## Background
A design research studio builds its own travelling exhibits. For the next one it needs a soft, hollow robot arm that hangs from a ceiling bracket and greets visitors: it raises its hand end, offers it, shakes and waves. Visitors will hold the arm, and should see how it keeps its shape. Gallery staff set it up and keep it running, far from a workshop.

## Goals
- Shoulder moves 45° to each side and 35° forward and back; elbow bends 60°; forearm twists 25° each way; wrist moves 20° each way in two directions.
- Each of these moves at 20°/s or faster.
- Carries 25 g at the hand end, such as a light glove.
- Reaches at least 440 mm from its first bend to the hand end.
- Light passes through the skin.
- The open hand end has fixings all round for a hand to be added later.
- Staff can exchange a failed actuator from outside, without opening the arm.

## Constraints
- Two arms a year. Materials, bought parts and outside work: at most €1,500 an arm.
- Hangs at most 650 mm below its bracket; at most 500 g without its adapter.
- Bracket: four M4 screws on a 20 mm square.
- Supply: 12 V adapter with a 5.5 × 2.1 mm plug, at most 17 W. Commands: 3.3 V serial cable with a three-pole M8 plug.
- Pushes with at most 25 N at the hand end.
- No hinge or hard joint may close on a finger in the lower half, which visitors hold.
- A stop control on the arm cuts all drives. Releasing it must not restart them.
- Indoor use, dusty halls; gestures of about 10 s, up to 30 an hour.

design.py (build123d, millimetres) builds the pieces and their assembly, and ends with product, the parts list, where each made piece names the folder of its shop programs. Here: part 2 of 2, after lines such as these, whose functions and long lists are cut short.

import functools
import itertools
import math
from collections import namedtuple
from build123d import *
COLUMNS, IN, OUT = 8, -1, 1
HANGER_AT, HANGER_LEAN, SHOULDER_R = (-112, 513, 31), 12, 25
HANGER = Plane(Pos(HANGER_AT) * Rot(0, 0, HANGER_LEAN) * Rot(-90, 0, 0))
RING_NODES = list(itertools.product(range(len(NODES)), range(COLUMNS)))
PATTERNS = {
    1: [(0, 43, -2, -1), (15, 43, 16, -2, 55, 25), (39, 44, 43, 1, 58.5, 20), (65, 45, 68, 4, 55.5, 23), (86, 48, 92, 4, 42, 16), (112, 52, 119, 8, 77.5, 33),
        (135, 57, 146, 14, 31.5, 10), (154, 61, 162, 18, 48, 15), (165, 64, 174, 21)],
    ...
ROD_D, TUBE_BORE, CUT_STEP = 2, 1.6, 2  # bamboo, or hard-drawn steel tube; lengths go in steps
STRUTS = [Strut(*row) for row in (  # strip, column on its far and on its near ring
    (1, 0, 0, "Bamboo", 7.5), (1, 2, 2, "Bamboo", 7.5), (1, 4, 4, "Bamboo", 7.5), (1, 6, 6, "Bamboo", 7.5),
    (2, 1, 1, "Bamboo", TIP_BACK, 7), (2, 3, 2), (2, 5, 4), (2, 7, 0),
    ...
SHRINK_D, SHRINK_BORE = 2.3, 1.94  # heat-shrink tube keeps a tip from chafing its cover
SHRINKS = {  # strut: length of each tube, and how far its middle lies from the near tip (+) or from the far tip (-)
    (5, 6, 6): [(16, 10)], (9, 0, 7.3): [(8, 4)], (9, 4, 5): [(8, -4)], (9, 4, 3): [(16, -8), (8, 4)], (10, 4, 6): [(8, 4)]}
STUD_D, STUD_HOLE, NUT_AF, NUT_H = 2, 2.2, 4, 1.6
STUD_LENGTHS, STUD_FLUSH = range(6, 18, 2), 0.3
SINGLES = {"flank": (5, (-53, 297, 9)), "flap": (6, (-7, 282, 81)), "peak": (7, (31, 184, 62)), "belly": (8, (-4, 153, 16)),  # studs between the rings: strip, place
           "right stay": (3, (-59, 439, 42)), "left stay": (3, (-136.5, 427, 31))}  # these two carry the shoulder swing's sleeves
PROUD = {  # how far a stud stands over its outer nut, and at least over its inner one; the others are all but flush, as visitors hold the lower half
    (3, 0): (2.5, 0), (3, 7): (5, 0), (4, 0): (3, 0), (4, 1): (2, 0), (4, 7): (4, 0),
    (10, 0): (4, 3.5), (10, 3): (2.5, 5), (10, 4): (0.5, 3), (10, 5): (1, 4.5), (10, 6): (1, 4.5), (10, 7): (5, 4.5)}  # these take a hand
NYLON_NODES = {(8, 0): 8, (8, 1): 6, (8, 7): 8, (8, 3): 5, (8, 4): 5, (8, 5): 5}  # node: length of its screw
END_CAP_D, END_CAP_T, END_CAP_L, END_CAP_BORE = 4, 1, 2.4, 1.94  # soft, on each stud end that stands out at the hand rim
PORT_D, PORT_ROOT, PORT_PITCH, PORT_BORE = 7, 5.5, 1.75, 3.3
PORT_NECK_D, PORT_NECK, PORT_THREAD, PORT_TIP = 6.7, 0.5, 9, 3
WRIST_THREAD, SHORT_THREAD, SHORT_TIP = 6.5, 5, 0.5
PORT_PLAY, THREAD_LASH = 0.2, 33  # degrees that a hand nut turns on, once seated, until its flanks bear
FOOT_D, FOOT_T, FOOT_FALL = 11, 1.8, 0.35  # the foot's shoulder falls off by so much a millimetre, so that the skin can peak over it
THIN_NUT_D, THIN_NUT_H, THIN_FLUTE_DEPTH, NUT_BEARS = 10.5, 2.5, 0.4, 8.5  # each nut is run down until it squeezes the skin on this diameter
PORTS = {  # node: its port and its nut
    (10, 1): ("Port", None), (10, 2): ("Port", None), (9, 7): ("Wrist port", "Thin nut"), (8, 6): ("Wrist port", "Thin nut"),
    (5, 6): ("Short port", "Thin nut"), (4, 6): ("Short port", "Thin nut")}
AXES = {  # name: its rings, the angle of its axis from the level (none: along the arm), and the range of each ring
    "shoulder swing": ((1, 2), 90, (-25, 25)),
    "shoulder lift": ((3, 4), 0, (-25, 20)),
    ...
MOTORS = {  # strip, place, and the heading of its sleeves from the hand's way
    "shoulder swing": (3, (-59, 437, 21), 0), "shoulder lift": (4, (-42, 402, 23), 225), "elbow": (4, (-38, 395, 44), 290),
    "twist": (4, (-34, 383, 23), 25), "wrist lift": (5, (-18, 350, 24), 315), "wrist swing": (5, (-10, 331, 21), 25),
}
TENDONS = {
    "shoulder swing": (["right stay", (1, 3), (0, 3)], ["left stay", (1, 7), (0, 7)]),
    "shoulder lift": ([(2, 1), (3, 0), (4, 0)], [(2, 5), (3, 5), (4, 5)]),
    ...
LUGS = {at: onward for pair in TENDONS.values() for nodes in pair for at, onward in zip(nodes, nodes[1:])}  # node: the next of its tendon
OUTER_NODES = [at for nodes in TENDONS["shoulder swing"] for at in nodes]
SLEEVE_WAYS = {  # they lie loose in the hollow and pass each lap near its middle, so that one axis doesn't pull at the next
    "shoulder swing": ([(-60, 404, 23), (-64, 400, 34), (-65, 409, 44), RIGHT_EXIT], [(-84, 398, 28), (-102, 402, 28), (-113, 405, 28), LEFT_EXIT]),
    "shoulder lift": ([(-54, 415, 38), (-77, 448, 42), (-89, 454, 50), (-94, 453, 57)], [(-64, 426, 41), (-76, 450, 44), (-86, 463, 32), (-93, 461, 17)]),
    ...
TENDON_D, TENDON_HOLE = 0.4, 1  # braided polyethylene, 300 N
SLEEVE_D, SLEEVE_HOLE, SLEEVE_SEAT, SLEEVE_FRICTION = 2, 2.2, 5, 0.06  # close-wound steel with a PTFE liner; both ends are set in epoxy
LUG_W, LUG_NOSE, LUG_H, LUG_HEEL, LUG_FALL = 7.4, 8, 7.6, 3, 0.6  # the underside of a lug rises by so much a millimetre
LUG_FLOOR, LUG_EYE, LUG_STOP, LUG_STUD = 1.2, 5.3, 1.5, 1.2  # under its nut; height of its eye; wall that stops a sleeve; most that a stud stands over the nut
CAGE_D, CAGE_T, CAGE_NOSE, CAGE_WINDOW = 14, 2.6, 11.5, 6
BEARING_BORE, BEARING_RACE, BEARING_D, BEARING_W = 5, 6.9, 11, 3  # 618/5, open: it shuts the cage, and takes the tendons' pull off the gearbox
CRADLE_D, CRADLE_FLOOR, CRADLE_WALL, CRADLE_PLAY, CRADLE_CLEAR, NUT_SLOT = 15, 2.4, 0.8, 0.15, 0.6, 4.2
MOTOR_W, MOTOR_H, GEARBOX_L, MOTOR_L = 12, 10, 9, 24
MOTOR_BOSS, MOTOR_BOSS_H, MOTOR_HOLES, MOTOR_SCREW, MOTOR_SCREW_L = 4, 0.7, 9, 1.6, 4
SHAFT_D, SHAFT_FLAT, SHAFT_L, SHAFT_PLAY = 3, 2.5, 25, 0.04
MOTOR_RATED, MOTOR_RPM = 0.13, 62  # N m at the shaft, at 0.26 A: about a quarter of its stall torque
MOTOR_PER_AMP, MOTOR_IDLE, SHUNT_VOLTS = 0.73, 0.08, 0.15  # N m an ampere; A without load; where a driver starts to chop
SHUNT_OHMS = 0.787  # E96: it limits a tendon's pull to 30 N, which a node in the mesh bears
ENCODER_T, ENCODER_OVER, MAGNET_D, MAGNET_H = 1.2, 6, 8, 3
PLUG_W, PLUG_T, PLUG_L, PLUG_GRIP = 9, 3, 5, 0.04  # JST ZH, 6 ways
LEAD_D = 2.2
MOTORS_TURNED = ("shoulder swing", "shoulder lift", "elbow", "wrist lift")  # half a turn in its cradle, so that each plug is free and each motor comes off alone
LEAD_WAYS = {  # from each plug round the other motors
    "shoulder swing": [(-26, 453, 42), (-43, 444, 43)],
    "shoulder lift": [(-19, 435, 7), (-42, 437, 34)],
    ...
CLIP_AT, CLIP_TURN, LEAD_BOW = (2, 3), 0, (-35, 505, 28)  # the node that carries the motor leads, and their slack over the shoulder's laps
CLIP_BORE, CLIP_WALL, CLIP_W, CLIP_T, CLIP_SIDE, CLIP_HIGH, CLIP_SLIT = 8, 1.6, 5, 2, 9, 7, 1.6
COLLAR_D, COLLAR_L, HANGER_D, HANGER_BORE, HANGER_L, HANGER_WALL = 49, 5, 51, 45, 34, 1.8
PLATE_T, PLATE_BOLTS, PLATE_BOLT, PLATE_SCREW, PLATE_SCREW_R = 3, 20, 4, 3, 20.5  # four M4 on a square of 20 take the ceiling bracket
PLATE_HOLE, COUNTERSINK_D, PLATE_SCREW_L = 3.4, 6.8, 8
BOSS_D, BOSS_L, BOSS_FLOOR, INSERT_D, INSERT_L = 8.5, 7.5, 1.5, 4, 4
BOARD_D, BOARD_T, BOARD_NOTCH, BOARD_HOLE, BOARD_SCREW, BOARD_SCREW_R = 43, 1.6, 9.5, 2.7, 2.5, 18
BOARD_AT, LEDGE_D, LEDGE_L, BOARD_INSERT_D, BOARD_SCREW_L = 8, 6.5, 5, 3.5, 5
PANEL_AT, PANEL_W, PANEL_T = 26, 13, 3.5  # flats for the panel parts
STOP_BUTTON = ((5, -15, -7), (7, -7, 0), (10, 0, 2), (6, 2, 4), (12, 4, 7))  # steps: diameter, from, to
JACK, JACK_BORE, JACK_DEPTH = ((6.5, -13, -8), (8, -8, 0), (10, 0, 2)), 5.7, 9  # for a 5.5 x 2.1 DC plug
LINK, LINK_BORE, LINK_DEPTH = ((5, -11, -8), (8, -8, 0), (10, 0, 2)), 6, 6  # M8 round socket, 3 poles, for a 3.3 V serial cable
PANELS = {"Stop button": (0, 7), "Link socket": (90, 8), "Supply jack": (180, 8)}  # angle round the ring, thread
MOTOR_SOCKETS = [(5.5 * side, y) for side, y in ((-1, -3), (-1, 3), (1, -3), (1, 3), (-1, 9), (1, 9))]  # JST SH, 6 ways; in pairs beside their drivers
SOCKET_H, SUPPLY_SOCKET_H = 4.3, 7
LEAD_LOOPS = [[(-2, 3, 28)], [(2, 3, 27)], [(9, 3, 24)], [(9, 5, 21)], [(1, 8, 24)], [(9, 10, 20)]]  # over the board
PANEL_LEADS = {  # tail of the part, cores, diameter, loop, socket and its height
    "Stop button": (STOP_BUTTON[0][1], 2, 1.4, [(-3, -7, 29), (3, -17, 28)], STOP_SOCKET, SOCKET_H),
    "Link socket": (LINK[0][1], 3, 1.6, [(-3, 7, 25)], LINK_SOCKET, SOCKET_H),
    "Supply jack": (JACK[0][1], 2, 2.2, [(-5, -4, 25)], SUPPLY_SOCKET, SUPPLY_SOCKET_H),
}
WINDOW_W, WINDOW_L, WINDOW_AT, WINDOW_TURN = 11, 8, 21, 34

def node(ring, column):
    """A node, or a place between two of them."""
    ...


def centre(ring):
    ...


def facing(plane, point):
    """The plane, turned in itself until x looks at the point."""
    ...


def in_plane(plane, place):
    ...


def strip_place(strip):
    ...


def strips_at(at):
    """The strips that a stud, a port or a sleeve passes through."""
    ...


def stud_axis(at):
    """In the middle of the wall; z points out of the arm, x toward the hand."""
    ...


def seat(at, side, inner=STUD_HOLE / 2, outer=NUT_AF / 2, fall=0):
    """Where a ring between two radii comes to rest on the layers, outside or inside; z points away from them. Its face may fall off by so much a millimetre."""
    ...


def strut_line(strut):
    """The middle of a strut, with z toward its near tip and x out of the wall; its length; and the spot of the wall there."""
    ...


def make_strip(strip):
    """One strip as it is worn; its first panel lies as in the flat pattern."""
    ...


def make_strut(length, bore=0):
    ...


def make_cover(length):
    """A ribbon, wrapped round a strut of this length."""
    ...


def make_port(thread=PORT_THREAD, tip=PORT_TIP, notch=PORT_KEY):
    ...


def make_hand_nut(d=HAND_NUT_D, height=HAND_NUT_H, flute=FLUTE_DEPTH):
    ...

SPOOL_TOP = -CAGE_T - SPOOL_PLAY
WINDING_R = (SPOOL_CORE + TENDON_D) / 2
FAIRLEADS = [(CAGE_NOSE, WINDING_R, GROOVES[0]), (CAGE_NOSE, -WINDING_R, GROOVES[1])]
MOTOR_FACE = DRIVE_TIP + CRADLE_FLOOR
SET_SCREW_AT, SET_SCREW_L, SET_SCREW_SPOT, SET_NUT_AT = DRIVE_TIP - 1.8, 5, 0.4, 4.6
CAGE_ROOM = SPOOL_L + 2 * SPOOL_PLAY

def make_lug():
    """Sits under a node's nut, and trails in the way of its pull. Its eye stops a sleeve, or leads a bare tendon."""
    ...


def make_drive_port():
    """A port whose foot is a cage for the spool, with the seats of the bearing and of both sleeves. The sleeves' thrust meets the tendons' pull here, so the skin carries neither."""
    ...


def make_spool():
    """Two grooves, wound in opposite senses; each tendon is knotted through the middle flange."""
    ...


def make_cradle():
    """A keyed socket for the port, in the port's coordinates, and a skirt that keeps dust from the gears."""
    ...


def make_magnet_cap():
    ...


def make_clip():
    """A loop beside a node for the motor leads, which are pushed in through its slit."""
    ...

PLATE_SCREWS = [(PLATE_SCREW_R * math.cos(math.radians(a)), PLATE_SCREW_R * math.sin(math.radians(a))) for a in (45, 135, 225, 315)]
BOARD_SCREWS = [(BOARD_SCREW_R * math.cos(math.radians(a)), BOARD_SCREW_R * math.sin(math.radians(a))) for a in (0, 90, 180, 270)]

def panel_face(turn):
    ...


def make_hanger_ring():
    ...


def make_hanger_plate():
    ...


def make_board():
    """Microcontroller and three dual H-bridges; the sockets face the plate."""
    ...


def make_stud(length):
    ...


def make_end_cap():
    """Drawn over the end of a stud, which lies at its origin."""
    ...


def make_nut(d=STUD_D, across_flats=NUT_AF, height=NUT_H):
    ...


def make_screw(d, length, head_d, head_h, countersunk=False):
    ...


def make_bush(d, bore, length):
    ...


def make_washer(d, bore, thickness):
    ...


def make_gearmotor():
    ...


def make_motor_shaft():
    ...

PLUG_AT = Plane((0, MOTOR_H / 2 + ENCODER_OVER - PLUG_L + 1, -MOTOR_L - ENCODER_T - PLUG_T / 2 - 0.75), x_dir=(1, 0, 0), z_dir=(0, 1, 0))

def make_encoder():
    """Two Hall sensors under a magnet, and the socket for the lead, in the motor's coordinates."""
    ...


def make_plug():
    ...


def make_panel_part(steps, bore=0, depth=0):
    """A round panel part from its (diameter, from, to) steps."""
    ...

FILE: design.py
# ======== Assembly

places, bodies, joins, order, cables, drive_parts = {}, {"shoulder": []}, [], [], [], {}


def segment(strip):
    """The body of a strip, with its struts."""
    return f"segment {strip}" if strip > 1 else "shoulder"


def owner(at):
    """A node goes with the nearer strip, unless nothing but a strut of the farther one ends at it."""
    *farther, nearer = strips_at(at)
    if any(at in nodes for pair in TENDONS.values() for nodes in pair) or any((s.strip - 1, round(s.far)) == at for s in STRUTS if s.far not in SINGLES):
        return nearer
    return farther[0] if farther and any((s.strip, round(s.near) % COLUMNS) == at for s in STRUTS) else nearer


def strip_round(point):
    """The strip in whose stretch of the arm a point lies."""
    return min(PATTERNS, key=lambda strip: (point - centre(strip - 1)).length + (point - centre(strip)).length - (centre(strip) - centre(strip - 1)).length)


def lap_axis(axis, ring):
    along, angle = centre(ring + 1) - centre(ring - 1), AXES[axis][1]
    return Axis(centre(ring), along if angle is None else along.cross(Vector(0, 0, 1)).rotate(Axis((0, 0, 0), -along), angle))


def lap_name(axis, ring):
    return axis if ring == AXES[axis][0][0] else f"lower {axis}"


def copy(piece, place, body):
    """Enters one more copy of a piece, and gives its name."""
    places.setdefault(piece, []).append(place.location if isinstance(place, Plane) else place)
    name = f"{piece}-{len(places[piece])}"
    bodies.setdefault(body, []).append(name)
    return name


def put(names, way, travel, **more):
    return {"put": [names] if isinstance(names, str) else names, "from": way, "travel": travel, **more}


def headings(points, first=None, last=None):
    """The way a line runs at each of its points."""
    legs = [(b - a).normalized() for a, b in zip(points, points[1:])]
    return [first or legs[0], *((a + b).normalized() for a, b in zip(legs, legs[1:])), last or legs[-1]]


def fit_strut(strut):
    """Its tips are sleeved; it is wrapped and laid in its slot. That is done while the strip lies flat; here it follows the strip's wrapping"""
    (line, length, _), body = strut_line(strut), segment(strut.strip)
    name, cover = copy(f"{strut.kind} strut {length}", line, body), copy(f"Strut cover {length}", line, body)
    steps = [{"put": [name]}]
    for long, back in SHRINKS.get(strut[:3], ()):
        end = math.copysign(1, back)
        tube = copy(f"Shrink tube {long}", line.offset(end * length / 2 - back - long / 2), body)
        joins.append([tube, name, "press"])
        steps.append(put(tube, line.z_dir * end, 2 * long))
    joins.extend([[name, cover, "press"], [cover, f"Strip {strut.strip}-1", "glue"]])  # with the platinum silicone of which both sheets are cast
    order.append({"group": f"covered {name}", "steps": [*steps, {"put": [cover], "in_place": "wound"}]})
    order.append(put(f"@covered {name}", line.x_dir * (IN if strut.inner else OUT), 6))


def turned_over(plane):
    return Plane(plane.origin, x_dir=plane.x_dir, z_dir=-plane.z_dir)


def run_hand_nut(piece, at, port):
    height = (seat(at, OUT, PORT_D / 2, NUT_BEARS / 2).origin - port.origin).length
    turn = 360 * (height - PORT_NECK) / PORT_PITCH - THREAD_LASH
    order.append(put(copy(piece, in_plane(port, Pos(0, 0, height) * Rot(0, 0, turn)), segment(owner(at))), port.z_dir, 13, lead=PORT_PITCH, at=port.origin))


def fit_port(at):
    """Without a nut the stretched silicone holds it."""
    (piece, nut), port = PORTS[at], turned_over(seat(at, IN, PORT_D / 2, FOOT_D / 2, FOOT_FALL))
    name = copy(piece, port, segment(owner(at)))
    order.append(put(name, -port.z_dir, 15))
    if nut:
        run_hand_nut(nut, at, port)
    else:
        joins.append([name, f"Strip {owner(at)}-1", "press"])


def fit_winch(axis):
    """A drive port, with bearing and spool in its cage, clamped on the skin by its hand nut."""
    strip, _, heading = MOTORS[axis]
    port, body = in_plane(turned_over(seat(axis, IN, PORT_D / 2, CAGE_D / 2)), Rot(0, 0, heading)), segment(strip)
    name = copy("Drive port", port, body)
    spool = copy("Spool", in_plane(port, Pos(0, 0, SPOOL_TOP) * Rot(0, 180, 0)), f"{axis} spool")
    rings = [copy(f"Bearing {race} ring", port.offset(-CAGE_T - CAGE_ROOM - BEARING_W), b) for race, b in (("outer", body), ("inner", f"{axis} spool"))]
    joins.extend([[rings[0], name, "glue"], [rings[1], spool, "press"]])
    order.append({"group": f"{axis} drum", "steps": [{"put": [spool]}, put(rings, -port.z_dir, 5)]})
    order.append({"group": f"{axis} winch", "steps": [{"put": [name]}, put(f"@{axis} drum", -port.z_dir, 14)]})
    order.append(put(f"@{axis} winch", -port.z_dir, 15))
    run_hand_nut("Hand nut", axis, port)
    drive_parts[axis] = {"at": port, "spool": spool}


def tendon_side(at):
    return OUT if at in OUTER_NODES else IN


def lug_seat(at):
    return facing(seat(at, tendon_side(at), NUT_AF / 2, LUG_W / 2, LUG_FALL), node(*LUGS[at]))


def clip_seat():
    return in_plane(seat(CLIP_AT, OUT, outer=CLIP_W / 2), Rot(0, 0, CLIP_TURN))


def bolt(at):
    """A stud or screw through a node, with its lug or clip, and the nuts."""
    outer, inner, body = seat(at, OUT), seat(at, IN), segment(owner(at))
    if at[0] == 0:
        inner = turned_over(stud_axis(at)).offset(SHOULDER_R - HANGER_BORE / 2)
    if at in LUGS:
        floor = lug_seat(at).offset(LUG_FLOOR)
        order.append(put(copy("Lug", lug_seat(at), body), floor.z_dir, 8))
        outer, inner = (inner if at in OUTER_NODES else outer), floor  # an outer lug holds the outer nut, so its stud goes in from the inside
    if at == CLIP_AT:
        order.append(put(copy("Lead clip", clip_seat(), body), outer.z_dir, 8))
        outer = clip_seat().offset(CLIP_T)
    if at in NYLON_NODES:
        order.append(put(copy(f"Nylon screw {NYLON_NODES[at]}", inner, body), inner.z_dir, NYLON_NODES[at] + LUG_H))
        order.append(put(copy("Nylon nut", outer, body), outer.z_dir, 12))
        return
    grip = (outer.origin - inner.origin).length + 2 * NUT_H
    outside, inside = PROUD.get(at, (STUD_FLUSH, STUD_FLUSH))
    length = next(n for n in STUD_LENGTHS if n >= grip + outside + inside)
    if at in LUGS:
        outside = max(outside, length - grip - LUG_STUD)
    order.append(put(copy("Nut", inner, body), inner.z_dir, 8 if at[0] else HANGER_BORE / 2))
    stud = copy(f"Stud {length}", outer.offset(NUT_H + outside), body)
    order.append(put(stud, outer.z_dir, length))
    order.append(put(copy("Nut", outer, body), outer.z_dir, 8))
    for face, proud in ((outer, outside), (inner, length - grip - outside)):
        if at[0] == len(PATTERNS) and proud > END_CAP_L:
            cap = copy("End cap", face.offset(NUT_H + proud), body)
            joins.append([cap, stud, "press"])
            order.append(put(cap, face.z_dir, 6))


def plug_motor(axis):
    """The motor is screwed into its cradle aside; the unit is turned until shaft and key have entered, pushed home and held by its set screw. Gives the step that plugs its lead in."""
    parts, body = drive_parts[axis], segment(MOTORS[axis][0])
    port = parts["at"]
    face = in_plane(port, Pos(0, 0, MOTOR_FACE) * Rot(0, 180, 0))
    parts["shaft"] = copy("Gearmotor shaft", face, f"{axis} spool")
    face = in_plane(face, Rot(0, 0, 180 * (axis in MOTORS_TURNED)))
    parts["motor"] = copy("Gearmotor", face, body)
    encoder, cradle = copy("Encoder", face, body), copy("Cradle", port, body)
    screws = [copy("Motor screw", in_plane(face, Pos(x * MOTOR_HOLES / 2, 0, CRADLE_FLOOR)), body) for x in (1, -1)]
    nut = copy("Nut", in_plane(port, Pos(0, -SET_NUT_AT, SET_SCREW_AT) * Rot(90, 0, 30)), body)
    parts["plug"] = in_plane(face, PLUG_AT)
    plug = copy("Lead plug", parts["plug"], body)
    cap = copy("Magnet cap", face.offset(-MOTOR_L - ENCODER_T), body)
    joins.extend([[encoder, parts["motor"], "solder"], [cap, encoder, "glue"], [plug, encoder, "press"]])  # the plug holds by its contacts and a friction lock
    steps = [{"put": [parts["motor"], parts["shaft"]]}, put(encoder, port.z_dir, 5), put(cap, port.z_dir, 6), put(cradle, face.z_dir, 36), put(screws, face.z_dir, 30), put(nut, face.z_dir, 10)]
    order.append({"group": f"{axis} motor", "steps": steps})
    order.append(put(f"@{axis} motor", port.z_dir, 30))
    order.append(put(copy("Cradle set screw", in_plane(port, Pos(0, SET_SCREW_SPOT - PORT_ROOT / 2 - SET_SCREW_L, SET_SCREW_AT) * Rot(90, 0, 0)), body), -port.y_dir, 6))
    return put(plug, parts["plug"].z_dir, 6)


def fit_hanger():
    """The ring with its inserts. Gives the last steps of all: board, panel parts and plate."""
    def at(x, y, z):
        return in_plane(HANGER, Pos(x, y, z))

    ring = copy("Hanger ring", HANGER, "shoulder")
    inserts = [copy("Insert", at(x, y, HANGER_L), "shoulder") for x, y in PLATE_SCREWS] + [copy("Board insert", at(x, y, BOARD_AT), "shoulder") for x, y in BOARD_SCREWS]
    joins.extend([name, ring, "press"] for name in inserts)
    order.extend([{"put": [ring]}, put(inserts, HANGER.z_dir, HANGER_L)])
    closing = [put(copy("Board", at(0, 0, BOARD_AT), "shoulder"), HANGER.z_dir, HANGER_L),
               put([copy("Board screw", at(x, y, BOARD_AT + BOARD_T), "shoulder") for x, y in BOARD_SCREWS], HANGER.z_dir, HANGER_L)]
    for piece, (turn, _) in PANELS.items():
        panel = in_plane(HANGER, panel_face(turn))
        nut = copy(f"{piece} nut", in_plane(panel, Pos(0, 0, -PANEL_T) * Rot(180, 0, 0)), "shoulder")
        closing += [put(copy(piece, panel, "shoulder"), panel.z_dir, 20), {"put": [nut], "path": [panel.z_dir * -14, HANGER.z_dir * HANGER_L]}]
    return [*closing, put(copy("Hanger plate", at(0, 0, HANGER_L), "shoulder"), HANGER.z_dir, 10),
            put([copy("Plate screw", at(x, y, HANGER_L + PLATE_T), "shoulder") for x, y in PLATE_SCREWS], HANGER.z_dir, 12)]


def bare_run(nodes):
    """Strip, point and heading of a tendon as it enters and leaves each lug, and at its knot."""
    run = [(owner(at), lug_seat(at).from_local_coords((x, 0, LUG_EYE)), lug_seat(at).x_dir) for at in nodes[:-1] for x in (0, LUG_NOSE)]
    knot = facing(seat(nodes[-1], tendon_side(nodes[-1])), run[-1][1]).from_local_coords((LUG_W / 2 if nodes[-1] in LUGS else NUT_AF / 2, 0, TENDON_D))
    return [*run, (owner(nodes[-1]), knot, (knot - run[-1][1]).normalized())]


def taut(run):
    """A bare tendon is straight from each lug to the next, and turns only in their mouths."""
    through = []
    for (strip, start, out), (onward, end, into) in zip(run[::2], run[1::2]):
        way = (end - start).normalized()
        through += [[segment(strip), start, out], [segment(strip), start + (out + way) * TENDON_HOLE, way],
                    [segment(onward), end - (way + into) * TENDON_HOLE, way], [segment(onward), end, into]]
    return through


def bare_length(axis, nodes, angle):
    """With each lap of the axis bent so far."""
    points = []
    for strip, point, _ in bare_run(nodes):
        for ring in [ring for ring in AXES[axis][0][::-1] if ring < strip]:
            point = centre(ring) + (point - centre(ring)).rotate(Axis((0, 0, 0), lap_axis(axis, ring).direction), angle)
        points.append(point)
    return sum((b - a).length for a, b in zip(points, points[1:]))


def lever(axis, nodes, angle):
    """Of a tendon, about all the laps of its axis together."""
    return (bare_length(axis, nodes, angle - 1) - bare_length(axis, nodes, angle + 1)) / math.radians(2)


def lay_tendons(axis):
    """Each tendon runs from the spool through its sleeve to the first lug, and from there bare to its knot."""
    port, levers, gains = drive_parts[axis]["at"], [], []
    for nodes, fairlead, way in zip(TENDONS[axis], FAIRLEADS, SLEEVE_WAYS[axis]):
        (strip, mouth, onward), *bare = bare_run(nodes)
        between = [(strip if strip == MOTORS[axis][0] else strip_round(point), point) for point in map(Vector, way)]
        points = [(MOTORS[axis][0], port.from_local_coords(fairlead)), *between, (strip, mouth)]
        sleeve = [[segment(k), p, w] for (k, p), w in zip(points, headings([p for _, p in points], port.x_dir, onward))]
        wound = [f"{axis} spool", port.from_local_coords((0, *fairlead[1:])), port.x_dir]
        cables.append({"d": SLEEVE_D, "finish": "white PTFE-lined spiral tube", "through": [*sleeve, [segment(strip), mouth + onward * (LUG_NOSE - LUG_STOP), onward]]})
        cables.append({"d": TENDON_D, "finish": "white braided cord", "through": [wound, *sleeve, *taut(bare)]})
        legs = [port.x_dir, *(b[1] - a[1] for a, b in itertools.pairwise([*points, *bare]))]
        bends = math.radians(sum(a.get_angle(b) for a, b in zip(legs, legs[1:])))
        levers.append(lever(axis, nodes, 0))
        gains.append([abs(lever(axis, nodes, angle)) / WINDING_R * math.exp(-SLEEVE_FRICTION * bends) for angle in (0, *AXES[axis][2])])
    # gain: torque at the axis over torque at the spool, as drawn and at its least
    drive_parts[axis] |= {"ratio": (levers[0] - levers[1]) / 2 / WINDING_R, "gain": min(g[0] for g in gains), "least gain": min(map(min, gains))}


def lay_lead(number, axis):
    """Six cores from a motor's plug, through the clip and the hanger's window, to its socket on the board."""
    plug, clip, place = drive_parts[axis]["plug"], clip_seat(), Vector(LEAD_D + 0.2, 0).rotate(Axis.Z, 60 * number)
    loop = clip.from_local_coords((0, CLIP_SIDE + place.X, CLIP_HIGH + place.Y))
    window = in_plane(HANGER, Rot(0, 0, WINDOW_TURN) * Pos(0, place.X, WINDOW_AT + place.Y))
    turn = window.from_local_coords((HANGER_D / 2 + 11 + place.Y, 0, -12 - place.Y))
    points = [plug.offset(PLUG_L).origin, *map(Vector, LEAD_WAYS[axis]), loop]
    through = [[segment(MOTORS[axis][0]), p, w] for p, w in zip(points[:-1], headings(points, plug.z_dir))]
    through += [[segment(owner(CLIP_AT)), loop, clip.x_dir * math.copysign(1, clip.x_dir.dot(HANGER.z_dir))],
                [segment(owner(CLIP_AT) - 1), Vector(LEAD_BOW) + Vector(place.Y, 0, -place.X), (turn - loop).normalized()],
                ["shoulder", turn, HANGER.z_dir], ["shoulder", window.from_local_coords((HANGER_D / 2 - 1, 0, 0)), -window.x_dir]]
    x, y = MOTOR_SOCKETS[number]
    points = [HANGER.to_local_coords(through[-1][1]), *map(Vector, LEAD_LOOPS[number]), Vector(x, y, BOARD_AT + BOARD_T + SOCKET_H)]
    through += [in_hanger(p, w) for p, w in zip(points[1:-1], headings(points)[1:])]
    cables.append({"d": LEAD_D, "cores": 6, "finish": "grey rubber", "through": [*through, over_board(x, y, SOCKET_H)]})


def in_hanger(point, way):
    return ["shoulder", HANGER.from_local_coords(point), (HANGER.from_local_coords(way) - HANGER.origin).normalized()]


def over_board(x, y, height):
    return in_hanger((x, y, BOARD_AT + BOARD_T + height), (0, 0, -1))


def lay_panel_wires():
    """A lead from the tail of each panel part, in a loop, to its socket."""
    for name, (tail, cores, d, loop, socket, height) in PANEL_LEADS.items():
        face = panel_face(PANELS[name][0])
        points = [face.offset(tail).origin, *map(Vector, loop), Vector(*socket, BOARD_AT + BOARD_T + height)]
        through = [in_hanger(p, w) for p, w in zip(points[:-1], headings(points, -face.z_dir))]
        cables.append({"d": d, "cores": cores, "finish": "black rubber", "through": [*through, over_board(*socket, height)]})


def rating(axis):
    """Torques and speed at the axis, by the weaker of its tendons: rated holds over the whole range, peak in the pose as drawn."""
    parts, limit = drive_parts[axis], min(MOTOR_RATED, MOTOR_PER_AMP * (SHUNT_VOLTS / SHUNT_OHMS - MOTOR_IDLE))
    return {"rated": round(limit * parts["least gain"], 2), "peak": round(limit * parts["gain"], 2), "speed": round(6 * MOTOR_RPM / abs(parts["ratio"]))}


def lay_out():
    """The sleeve grows from the hanger, strip by strip: each is wrapped, bolted over the one before and threaded while its near end is open."""
    closing = fit_hanger()
    for strip in PATTERNS:
        order.append({"put": [copy(f"Strip {strip}", strip_place(strip), segment(strip))], "in_place": "wound"})
        for strut in STRUTS:
            if strut.strip == strip:
                fit_strut(strut)
        for at in (*RING_NODES, *SINGLES, *MOTORS):
            if strips_at(at)[-1] == strip:
                (fit_winch if at in MOTORS else fit_port if at in PORTS else bolt)(at)
    for number, axis in enumerate(AXES):
        closing.append(plug_motor(axis))
        lay_tendons(axis)
        lay_lead(number, axis)
    lay_panel_wires()
    order.extend(closing)


def piece(name, material, finish):
    return name, {"folder": name.lower().replace(" ", "_"), "material": material, "finish": finish}


def threaded(d, pitch, end, male=False):
    return [{"male": male, "d": d, "pitch": pitch, "from": [0, 0, 0], "to": [0, 0, end]}]


STOCK = {"Bamboo strut": ("bamboo", "#cdae78 bamboo"), "Blue strut": ("bamboo", "#4f8fbf paint"), "Steel strut": ("stainless steel 304", "blackened steel")}
ON_THE_SKIN = (*STOCK, "Stud", "Nut", "Nylon", "Lug", "Lead clip", "Port", "Wrist port", "Short port", "Drive port", "Hand nut", "Thin nut")

if __name__ == "__main__":
    lay_out()
    assembly = Compound(children=[
        *[p * make_strip(1) for p in places["Strip 1"]],  # Strip 1
        *[p * make_strip(2) for p in places["Strip 2"]],  # Strip 2
        *[p * make_strip(3) for p in places["Strip 3"]],  # Strip 3
        *[p * make_strip(4) for p in places["Strip 4"]],  # Strip 4
        *[p * make_strip(5) for p in places["Strip 5"]],  # Strip 5
        *[p * make_strip(6) for p in places["Strip 6"]],  # Strip 6
        *[p * make_strip(7) for p in places["Strip 7"]],  # Strip 7
        *[p * make_strip(8) for p in places["Strip 8"]],  # Strip 8
        *[p * make_strip(9) for p in places["Strip 9"]],  # Strip 9
        *[p * make_strip(10) for p in places["Strip 10"]],  # Strip 10
        *[p * make_strut(10) for p in places["Bamboo strut 10"]],  # Bamboo strut 10
        *[p * make_strut(22) for p in places["Bamboo strut 22"]],  # Bamboo strut 22
        *[p * make_strut(24) for p in places["Bamboo strut 24"]],  # Bamboo strut 24
        *[p * make_strut(28) for p in places["Bamboo strut 28"]],  # Bamboo strut 28
        *[p * make_strut(30) for p in places["Bamboo strut 30"]],  # Bamboo strut 30
        *[p * make_strut(32) for p in places["Bamboo strut 32"]],  # Bamboo strut 32
        *[p * make_strut(34) for p in places["Bamboo strut 34"]],  # Bamboo strut 34
        *[p * make_strut(42) for p in places["Bamboo strut 42"]],  # Bamboo strut 42
        *[p * make_strut(44) for p in places["Bamboo strut 44"]],  # Bamboo strut 44
        *[p * make_strut(50) for p in places["Bamboo strut 50"]],  # Bamboo strut 50
        *[p * make_strut(52) for p in places["Bamboo strut 52"]],  # Bamboo strut 52
        *[p * make_strut(54) for p in places["Bamboo strut 54"]],  # Bamboo strut 54
        *[p * make_strut(56) for p in places["Bamboo strut 56"]],  # Bamboo strut 56
        *[p * make_strut(58) for p in places["Bamboo strut 58"]],  # Bamboo strut 58
        *[p * make_strut(60) for p in places["Bamboo strut 60"]],  # Bamboo strut 60
        *[p * make_strut(62) for p in places["Bamboo strut 62"]],  # Bamboo strut 62
        *[p * make_strut(64) for p in places["Bamboo strut 64"]],  # Bamboo strut 64
        *[p * make_strut(66) for p in places["Bamboo strut 66"]],  # Bamboo strut 66
        *[p * make_strut(68) for p in places["Bamboo strut 68"]],  # Bamboo strut 68
        *[p * make_strut(72) for p in places["Bamboo strut 72"]],  # Bamboo strut 72
        *[p * make_strut(78) for p in places["Bamboo strut 78"]],  # Bamboo strut 78
        *[p * make_strut(26) for p in places["Blue strut 26"]],  # Blue strut 26
        *[p * make_strut(42) for p in places["Blue strut 42"]],  # Blue strut 42
        *[p * make_strut(50) for p in places["Blue strut 50"]],  # Blue strut 50
        *[p * make_strut(60) for p in places["Blue strut 60"]],  # Blue strut 60
        *[p * make_strut(68) for p in places["Blue strut 68"]],  # Blue strut 68
        *[p * make_strut(20, TUBE_BORE) for p in places["Steel strut 20"]],  # Steel strut 20
        *[p * make_strut(26, TUBE_BORE) for p in places["Steel strut 26"]],  # Steel strut 26
        *[p * make_strut(40, TUBE_BORE) for p in places["Steel strut 40"]],  # Steel strut 40
        *[p * make_strut(44, TUBE_BORE) for p in places["Steel strut 44"]],  # Steel strut 44
        *[p * make_strut(48, TUBE_BORE) for p in places["Steel strut 48"]],  # Steel strut 48
        *[p * make_strut(50, TUBE_BORE) for p in places["Steel strut 50"]],  # Steel strut 50
        *[p * make_cover(10) for p in places["Strut cover 10"]],  # Strut cover 10
        *[p * make_cover(20) for p in places["Strut cover 20"]],  # Strut cover 20
        *[p * make_cover(22) for p in places["Strut cover 22"]],  # Strut cover 22
        *[p * make_cover(24) for p in places["Strut cover 24"]],  # Strut cover 24
        *[p * make_cover(26) for p in places["Strut cover 26"]],  # Strut cover 26
        *[p * make_cover(28) for p in places["Strut cover 28"]],  # Strut cover 28
        *[p * make_cover(30) for p in places["Strut cover 30"]],  # Strut cover 30
        *[p * make_cover(32) for p in places["Strut cover 32"]],  # Strut cover 32
        *[p * make_cover(34) for p in places["Strut cover 34"]],  # Strut cover 34
        *[p * make_cover(40) for p in places["Strut cover 40"]],  # Strut cover 40
        *[p * make_cover(42) for p in places["Strut cover 42"]],  # Strut cover 42
        *[p * make_cover(44) for p in places["Strut cover 44"]],  # Strut cover 44
        *[p * make_cover(48) for p in places["Strut cover 48"]],  # Strut cover 48
        *[p * make_cover(50) for p in places["Strut cover 50"]],  # Strut cover 50
        *[p * make_cover(52) for p in places["Strut cover 52"]],  # Strut cover 52
        *[p * make_cover(54) for p in places["Strut cover 54"]],  # Strut cover 54
        *[p * make_cover(56) for p in places["Strut cover 56"]],  # Strut cover 56
        *[p * make_cover(58) for p in places["Strut cover 58"]],  # Strut cover 58
        *[p * make_cover(60) for p in places["Strut cover 60"]],  # Strut cover 60
        *[p * make_cover(62) for p in places["Strut cover 62"]],  # Strut cover 62
        *[p * make_cover(64) for p in places["Strut cover 64"]],  # Strut cover 64
        *[p * make_cover(66) for p in places["Strut cover 66"]],  # Strut cover 66
        *[p * make_cover(68) for p in places["Strut cover 68"]],  # Strut cover 68
        *[p * make_cover(72) for p in places["Strut cover 72"]],  # Strut cover 72
        *[p * make_cover(78) for p in places["Strut cover 78"]],  # Strut cover 78

        *[p * make_washer(SHRINK_D, SHRINK_BORE, 8) for p in places["Shrink tube 8"]],  # Shrink tube 8
        *[p * make_washer(SHRINK_D, SHRINK_BORE, 16) for p in places["Shrink tube 16"]],  # Shrink tube 16
        *[p * make_stud(6) for p in places["Stud 6"]],  # Stud 6
        *[p * make_stud(8) for p in places["Stud 8"]],  # Stud 8
        *[p * make_stud(10) for p in places["Stud 10"]],  # Stud 10
        *[p * make_stud(12) for p in places["Stud 12"]],  # Stud 12
        *[p * make_stud(14) for p in places["Stud 14"]],  # Stud 14
        *[p * make_end_cap() for p in places["End cap"]],  # End cap
        *[p * make_nut() for p in places["Nut"]],  # Nut
        *[p * make_screw(STUD_D, 5, NUT_AF, NUT_H) for p in places["Nylon screw 5"]],  # Nylon screw 5
        *[p * make_screw(STUD_D, 6, NUT_AF, NUT_H) for p in places["Nylon screw 6"]],  # Nylon screw 6
        *[p * make_screw(STUD_D, 8, NUT_AF, NUT_H) for p in places["Nylon screw 8"]],  # Nylon screw 8
        *[p * make_nut() for p in places["Nylon nut"]],  # Nylon nut
        *[p * make_port() for p in places["Port"]],  # Port
        *[p * make_port(WRIST_THREAD) for p in places["Wrist port"]],  # Wrist port
        *[p * make_port(SHORT_THREAD, SHORT_TIP, 0) for p in places["Short port"]],  # Short port
        *[p * make_hand_nut() for p in places["Hand nut"]],  # Hand nut
        *[p * make_hand_nut(THIN_NUT_D, THIN_NUT_H, THIN_FLUTE_DEPTH) for p in places["Thin nut"]],  # Thin nut
        *[p * make_lug() for p in places["Lug"]],  # Lug
        *[p * make_clip() for p in places["Lead clip"]],  # Lead clip
        *[p * make_drive_port() for p in places["Drive port"]],  # Drive port
        *[p * make_spool() for p in places["Spool"]],  # Spool
        *[p * make_washer(BEARING_RACE, BEARING_BORE, BEARING_W) for p in places["Bearing inner ring"]],  # Bearing inner ring
        *[p * make_washer(BEARING_D, BEARING_RACE + SHAFT_PLAY, BEARING_W) for p in places["Bearing outer ring"]],  # Bearing outer ring
        *[p * make_cradle() for p in places["Cradle"]],  # Cradle
        *[p * make_stud(SET_SCREW_L) for p in places["Cradle set screw"]],  # Cradle set screw
        *[p * make_gearmotor() for p in places["Gearmotor"]],  # Gearmotor
        *[p * make_motor_shaft() for p in places["Gearmotor shaft"]],  # Gearmotor shaft
        *[p * make_screw(MOTOR_SCREW, MOTOR_SCREW_L, 3, 1.6) for p in places["Motor screw"]],  # Motor screw
        *[p * make_encoder() for p in places["Encoder"]],  # Encoder
        *[p * make_magnet_cap() for p in places["Magnet cap"]],  # Magnet cap
        *[p * make_plug() for p in places["Lead plug"]],  # Lead plug
        *[p * make_board() for p in places["Board"]],  # Board
        *[p * make_bush(BOARD_INSERT_D, BOARD_SCREW, INSERT_L) for p in places["Board insert"]],  # Board insert
        *[p * make_screw(BOARD_SCREW, BOARD_SCREW_L, 4.5, 2.5) for p in places["Board screw"]],  # Board screw
        *[p * make_hanger_plate() for p in places["Hanger plate"]],  # Hanger plate
        *[p * make_hanger_ring() for p in places["Hanger ring"]],  # Hanger ring
        *[p * make_bush(INSERT_D, PLATE_SCREW, INSERT_L) for p in places["Insert"]],  # Insert
        *[p * make_panel_part(LINK, LINK_BORE, LINK_DEPTH) for p in places["Link socket"]],  # Link socket
        *[p * make_nut(8, 11, 2) for p in places["Link socket nut"]],  # Link socket nut
        *[p * make_screw(PLATE_SCREW, PLATE_SCREW_L, 6.72, 1.86, True) for p in places["Plate screw"]],  # Plate screw
        *[p * make_panel_part(STOP_BUTTON) for p in places["Stop button"]],  # Stop button
        *[p * make_nut(7, 10, 2) for p in places["Stop button nut"]],  # Stop button nut
        *[p * make_panel_part(JACK, JACK_BORE, JACK_DEPTH) for p in places["Supply jack"]],  # Supply jack
        *[p * make_nut(8, 11, 2) for p in places["Supply jack nut"]],  # Supply jack nut
    ])

    pieces = dict([
        *[piece(f"Strip {k}", "silicone", "#e9e4de translucent silicone") for k in PATTERNS],
        *[piece(name, "silicone", "#e9e4de clear silicone") for name in places if name.startswith("Strut cover")],
        *[piece(name, *STOCK[stock]) for stock in STOCK for name in places if name.startswith(stock)],
        *[piece(name, "resin", "white plastic") for name in ("Port", "Wrist port", "Short port", "Hand nut", "Thin nut", "Drive port", "Cradle", "Magnet cap")],
        *[piece(name, "PA12", "white plastic") for name in ("Lug", "Lead clip", "Hanger ring")],
        *[piece(name, "aluminium 6061-T6", "aluminium") for name in ("Spool", "Hanger plate")],
        piece("Board", "FR4", "green"),
    ])
    GEARMOTOR, STAINLESS = "DC gear motor, N20 size, high power, 12 V 0.26 A, 380:1, D-shaft 3 x 25", "#6f6a62 stainless steel"
    pieces |= {name: {"bought": f"soft heat-shrink tube 2.4/1.2 x {name.split()[-1]}", "material": "TPE", "finish": "#4f8fbf rubber"} for name in places if name.startswith("Shrink")}
    pieces |= {f"Stud {n}": {"bought": f"ISO4026 M2x{n}", "finish": STAINLESS} for n in STUD_LENGTHS if f"Stud {n}" in places}
    pieces |= {f"Nylon screw {n}": {"bought": f"ISO7045 M2x{n}", "material": "PA6", "finish": "white plastic"} for n in NYLON_NODES.values()}
    pieces |= {f"Bearing {race} ring": {"bought": "ball bearing 618/5, open, 5 x 11 x 3", "finish": "steel", "grams": g} for race, g in (("outer", 0.8), ("inner", 0.4))}
    pieces |= {
        "Nut": {"bought": "ISO4032 M2", "finish": STAINLESS},
        "End cap": {"bought": "soft silicone end cap for a 2 mm rod", "material": "silicone", "finish": "#e9e4de clear silicone"},
        "Nylon nut": {"bought": "ISO4032 M2", "material": "PA6", "finish": "white plastic"},
        "Gearmotor": {"bought": GEARMOTOR, "finish": "nickel steel", "grams": 9.5,
                      "threads": [{"male": False, "d": MOTOR_SCREW, "pitch": 0.35, "from": [x * MOTOR_HOLES / 2, 0, 0], "to": [x * MOTOR_HOLES / 2, 0, -3]} for x in (1, -1)]},
        "Gearmotor shaft": {"bought": GEARMOTOR, "finish": "steel", "grams": 1.5},
        "Encoder": {"bought": "magnetic encoder for N20, 12 counts, 3.3 V, JST ZH socket", "finish": "black plastic", "grams": 1.5},
        "Lead plug": {"bought": "JST ZHR-6 plug", "finish": "white plastic", "grams": 0.2},
        "Motor screw": {"bought": f"ISO4762 M1.6x{MOTOR_SCREW_L}"},
        "Cradle set screw": {"bought": f"ISO4026 M2x{SET_SCREW_L}"},
        "Insert": {"bought": f"INSERT M3x{INSERT_L}"},
        "Board insert": {"bought": f"INSERT M2.5x{INSERT_L}"},
        "Plate screw": {"bought": f"ISO10642 M3x{PLATE_SCREW_L}"},
        "Board screw": {"bought": f"ISO4762 M2.5x{BOARD_SCREW_L}"},
        "Stop button": {"bought": "latching stop button M7, normally closed, 1 A", "finish": "red plastic", "grams": 4, "threads": threaded(7, 0.75, -7, male=True)},
        "Stop button nut": {"bought": "panel nut M7x0.75", "finish": "nickel steel", "threads": threaded(7, 0.75, 2)},
        "Supply jack": {"bought": "JACK 5.5x2.1"},
        "Link socket": {"bought": "M8 round panel socket, 3 poles", "finish": "nickel steel", "grams": 3, "threads": threaded(8, 1, -8, male=True)},
        **{f"{name} nut": {"bought": "panel nut M8x1", "finish": "nickel steel", "threads": threaded(8, 1, 2)} for name in ("Supply jack", "Link socket")},
    }

    product = {
        "name": "LeLa tensegrity arm",
        "yearly": 2,
        "pieces": pieces,
        "bodies": bodies,
        "joins": joins,
        "joints": [
            *[{"name": lap_name(axis, ring), "type": "hinge", "on": segment(ring), "moves": segment(ring + 1), "at": centre(ring), "axis": lap_axis(axis, ring).direction,
               "range": span, "flexes": f"Strip {ring + 1}-1"} for axis, (rings, _, span) in AXES.items() for ring in rings],
            *[{"name": f"{axis} spool", "type": "hinge", "on": segment(MOTORS[axis][0]), "moves": f"{axis} spool", "at": p["at"].origin, "axis": p["at"].z_dir} for axis, p in drive_parts.items()],
        ],
        # A strip's soft near edge is drawn along or pressed aside by the nodes and the struts of the next
        "bends": [[f"Strip {k}-1", name] for k in PATTERNS for name in bodies.get(segment(k + 1), ()) if name.startswith(ON_THE_SKIN)],
        "couples": [
            # Two laps on the same tendons are taken to bend alike, and a spool's ratio is the mean of both its tendons as drawn
            *[{"follows": lap_name(axis, ring), "drive": axis, "ratio": 1, "cable": True} for axis, (rings, _, _) in AXES.items() for ring in rings[1:]],
            *[{"follows": f"{axis} spool", "drive": axis, "ratio": round(p["ratio"], 1), "cable": True} for axis, p in drive_parts.items()],
        ],
        "drives": [{"joint": axis, "by": [p["motor"], p["shaft"]], **rating(axis)} for axis, p in drive_parts.items()],
        "tools": [{"on": "Strip 10-1", "at": centre(10), "payload_kg": 0.025}],
        # 12 V, 2 A from a plug-in adapter: supply jack, two wires, J1, fuse F1 (2 A), and Q2, which blocks a reversed plug. From there:
        # - VM, 12 V, 1.2 A at most, through Q1, whose gate the stop button holds on (two wires, J8): pressed or unplugged, it cuts all drives.
        #   Three DRV8847, 0.19 A a motor: U3 shoulder swing (J2) and shoulder lift (J3); U4 elbow (J4) and twist (J5); U5 wrist lift (J6) and wrist swing (J7).
        #   No brakes: without power the hanging arm stays on its gears' friction, or sinks slowly.
        # - 3.3 V, 0.06 A from U2, behind R14, which takes 6 V of the drop: the microcontroller U1 and the six encoders, each on two of its inputs. U1 reads each motor's shunt:
        #   an axis has its zero midway between the places where the stretched skin raises its current alike. It also reads VM: after a stop the drivers sleep until the
        #   host starts them again over the link socket (three wires, J10).
        # One six-core lead a drive: two for the motor, two for the encoder's supply, two for its channels.
        "cables": cables,
        "order": order,
        "stands": False,
        "mounted": ["Hanger plate-1"],
        "show": [
            {"move": {"shoulder lift": 9, "elbow": 8, "twist": 20}, "seconds": 1.2},
            {"move": {"shoulder swing": 12, "elbow": 20, "wrist lift": 15, "wrist swing": 18}, "seconds": 1.3},
            {"move": {"elbow": 12, "wrist lift": -5}, "seconds": 0.8},
            {"move": {"elbow": 20, "wrist lift": 15, "twist": -20}, "seconds": 0.8},
            {"move": {"shoulder swing": -6, "elbow": 8, "wrist lift": -10, "wrist swing": -18}, "seconds": 2},
            {"move": {axis: 0 for axis in AXES}, "seconds": 1.1},
        ],
        "spec": {"grams": 420, "volts": 12, "watts": 17},
    }
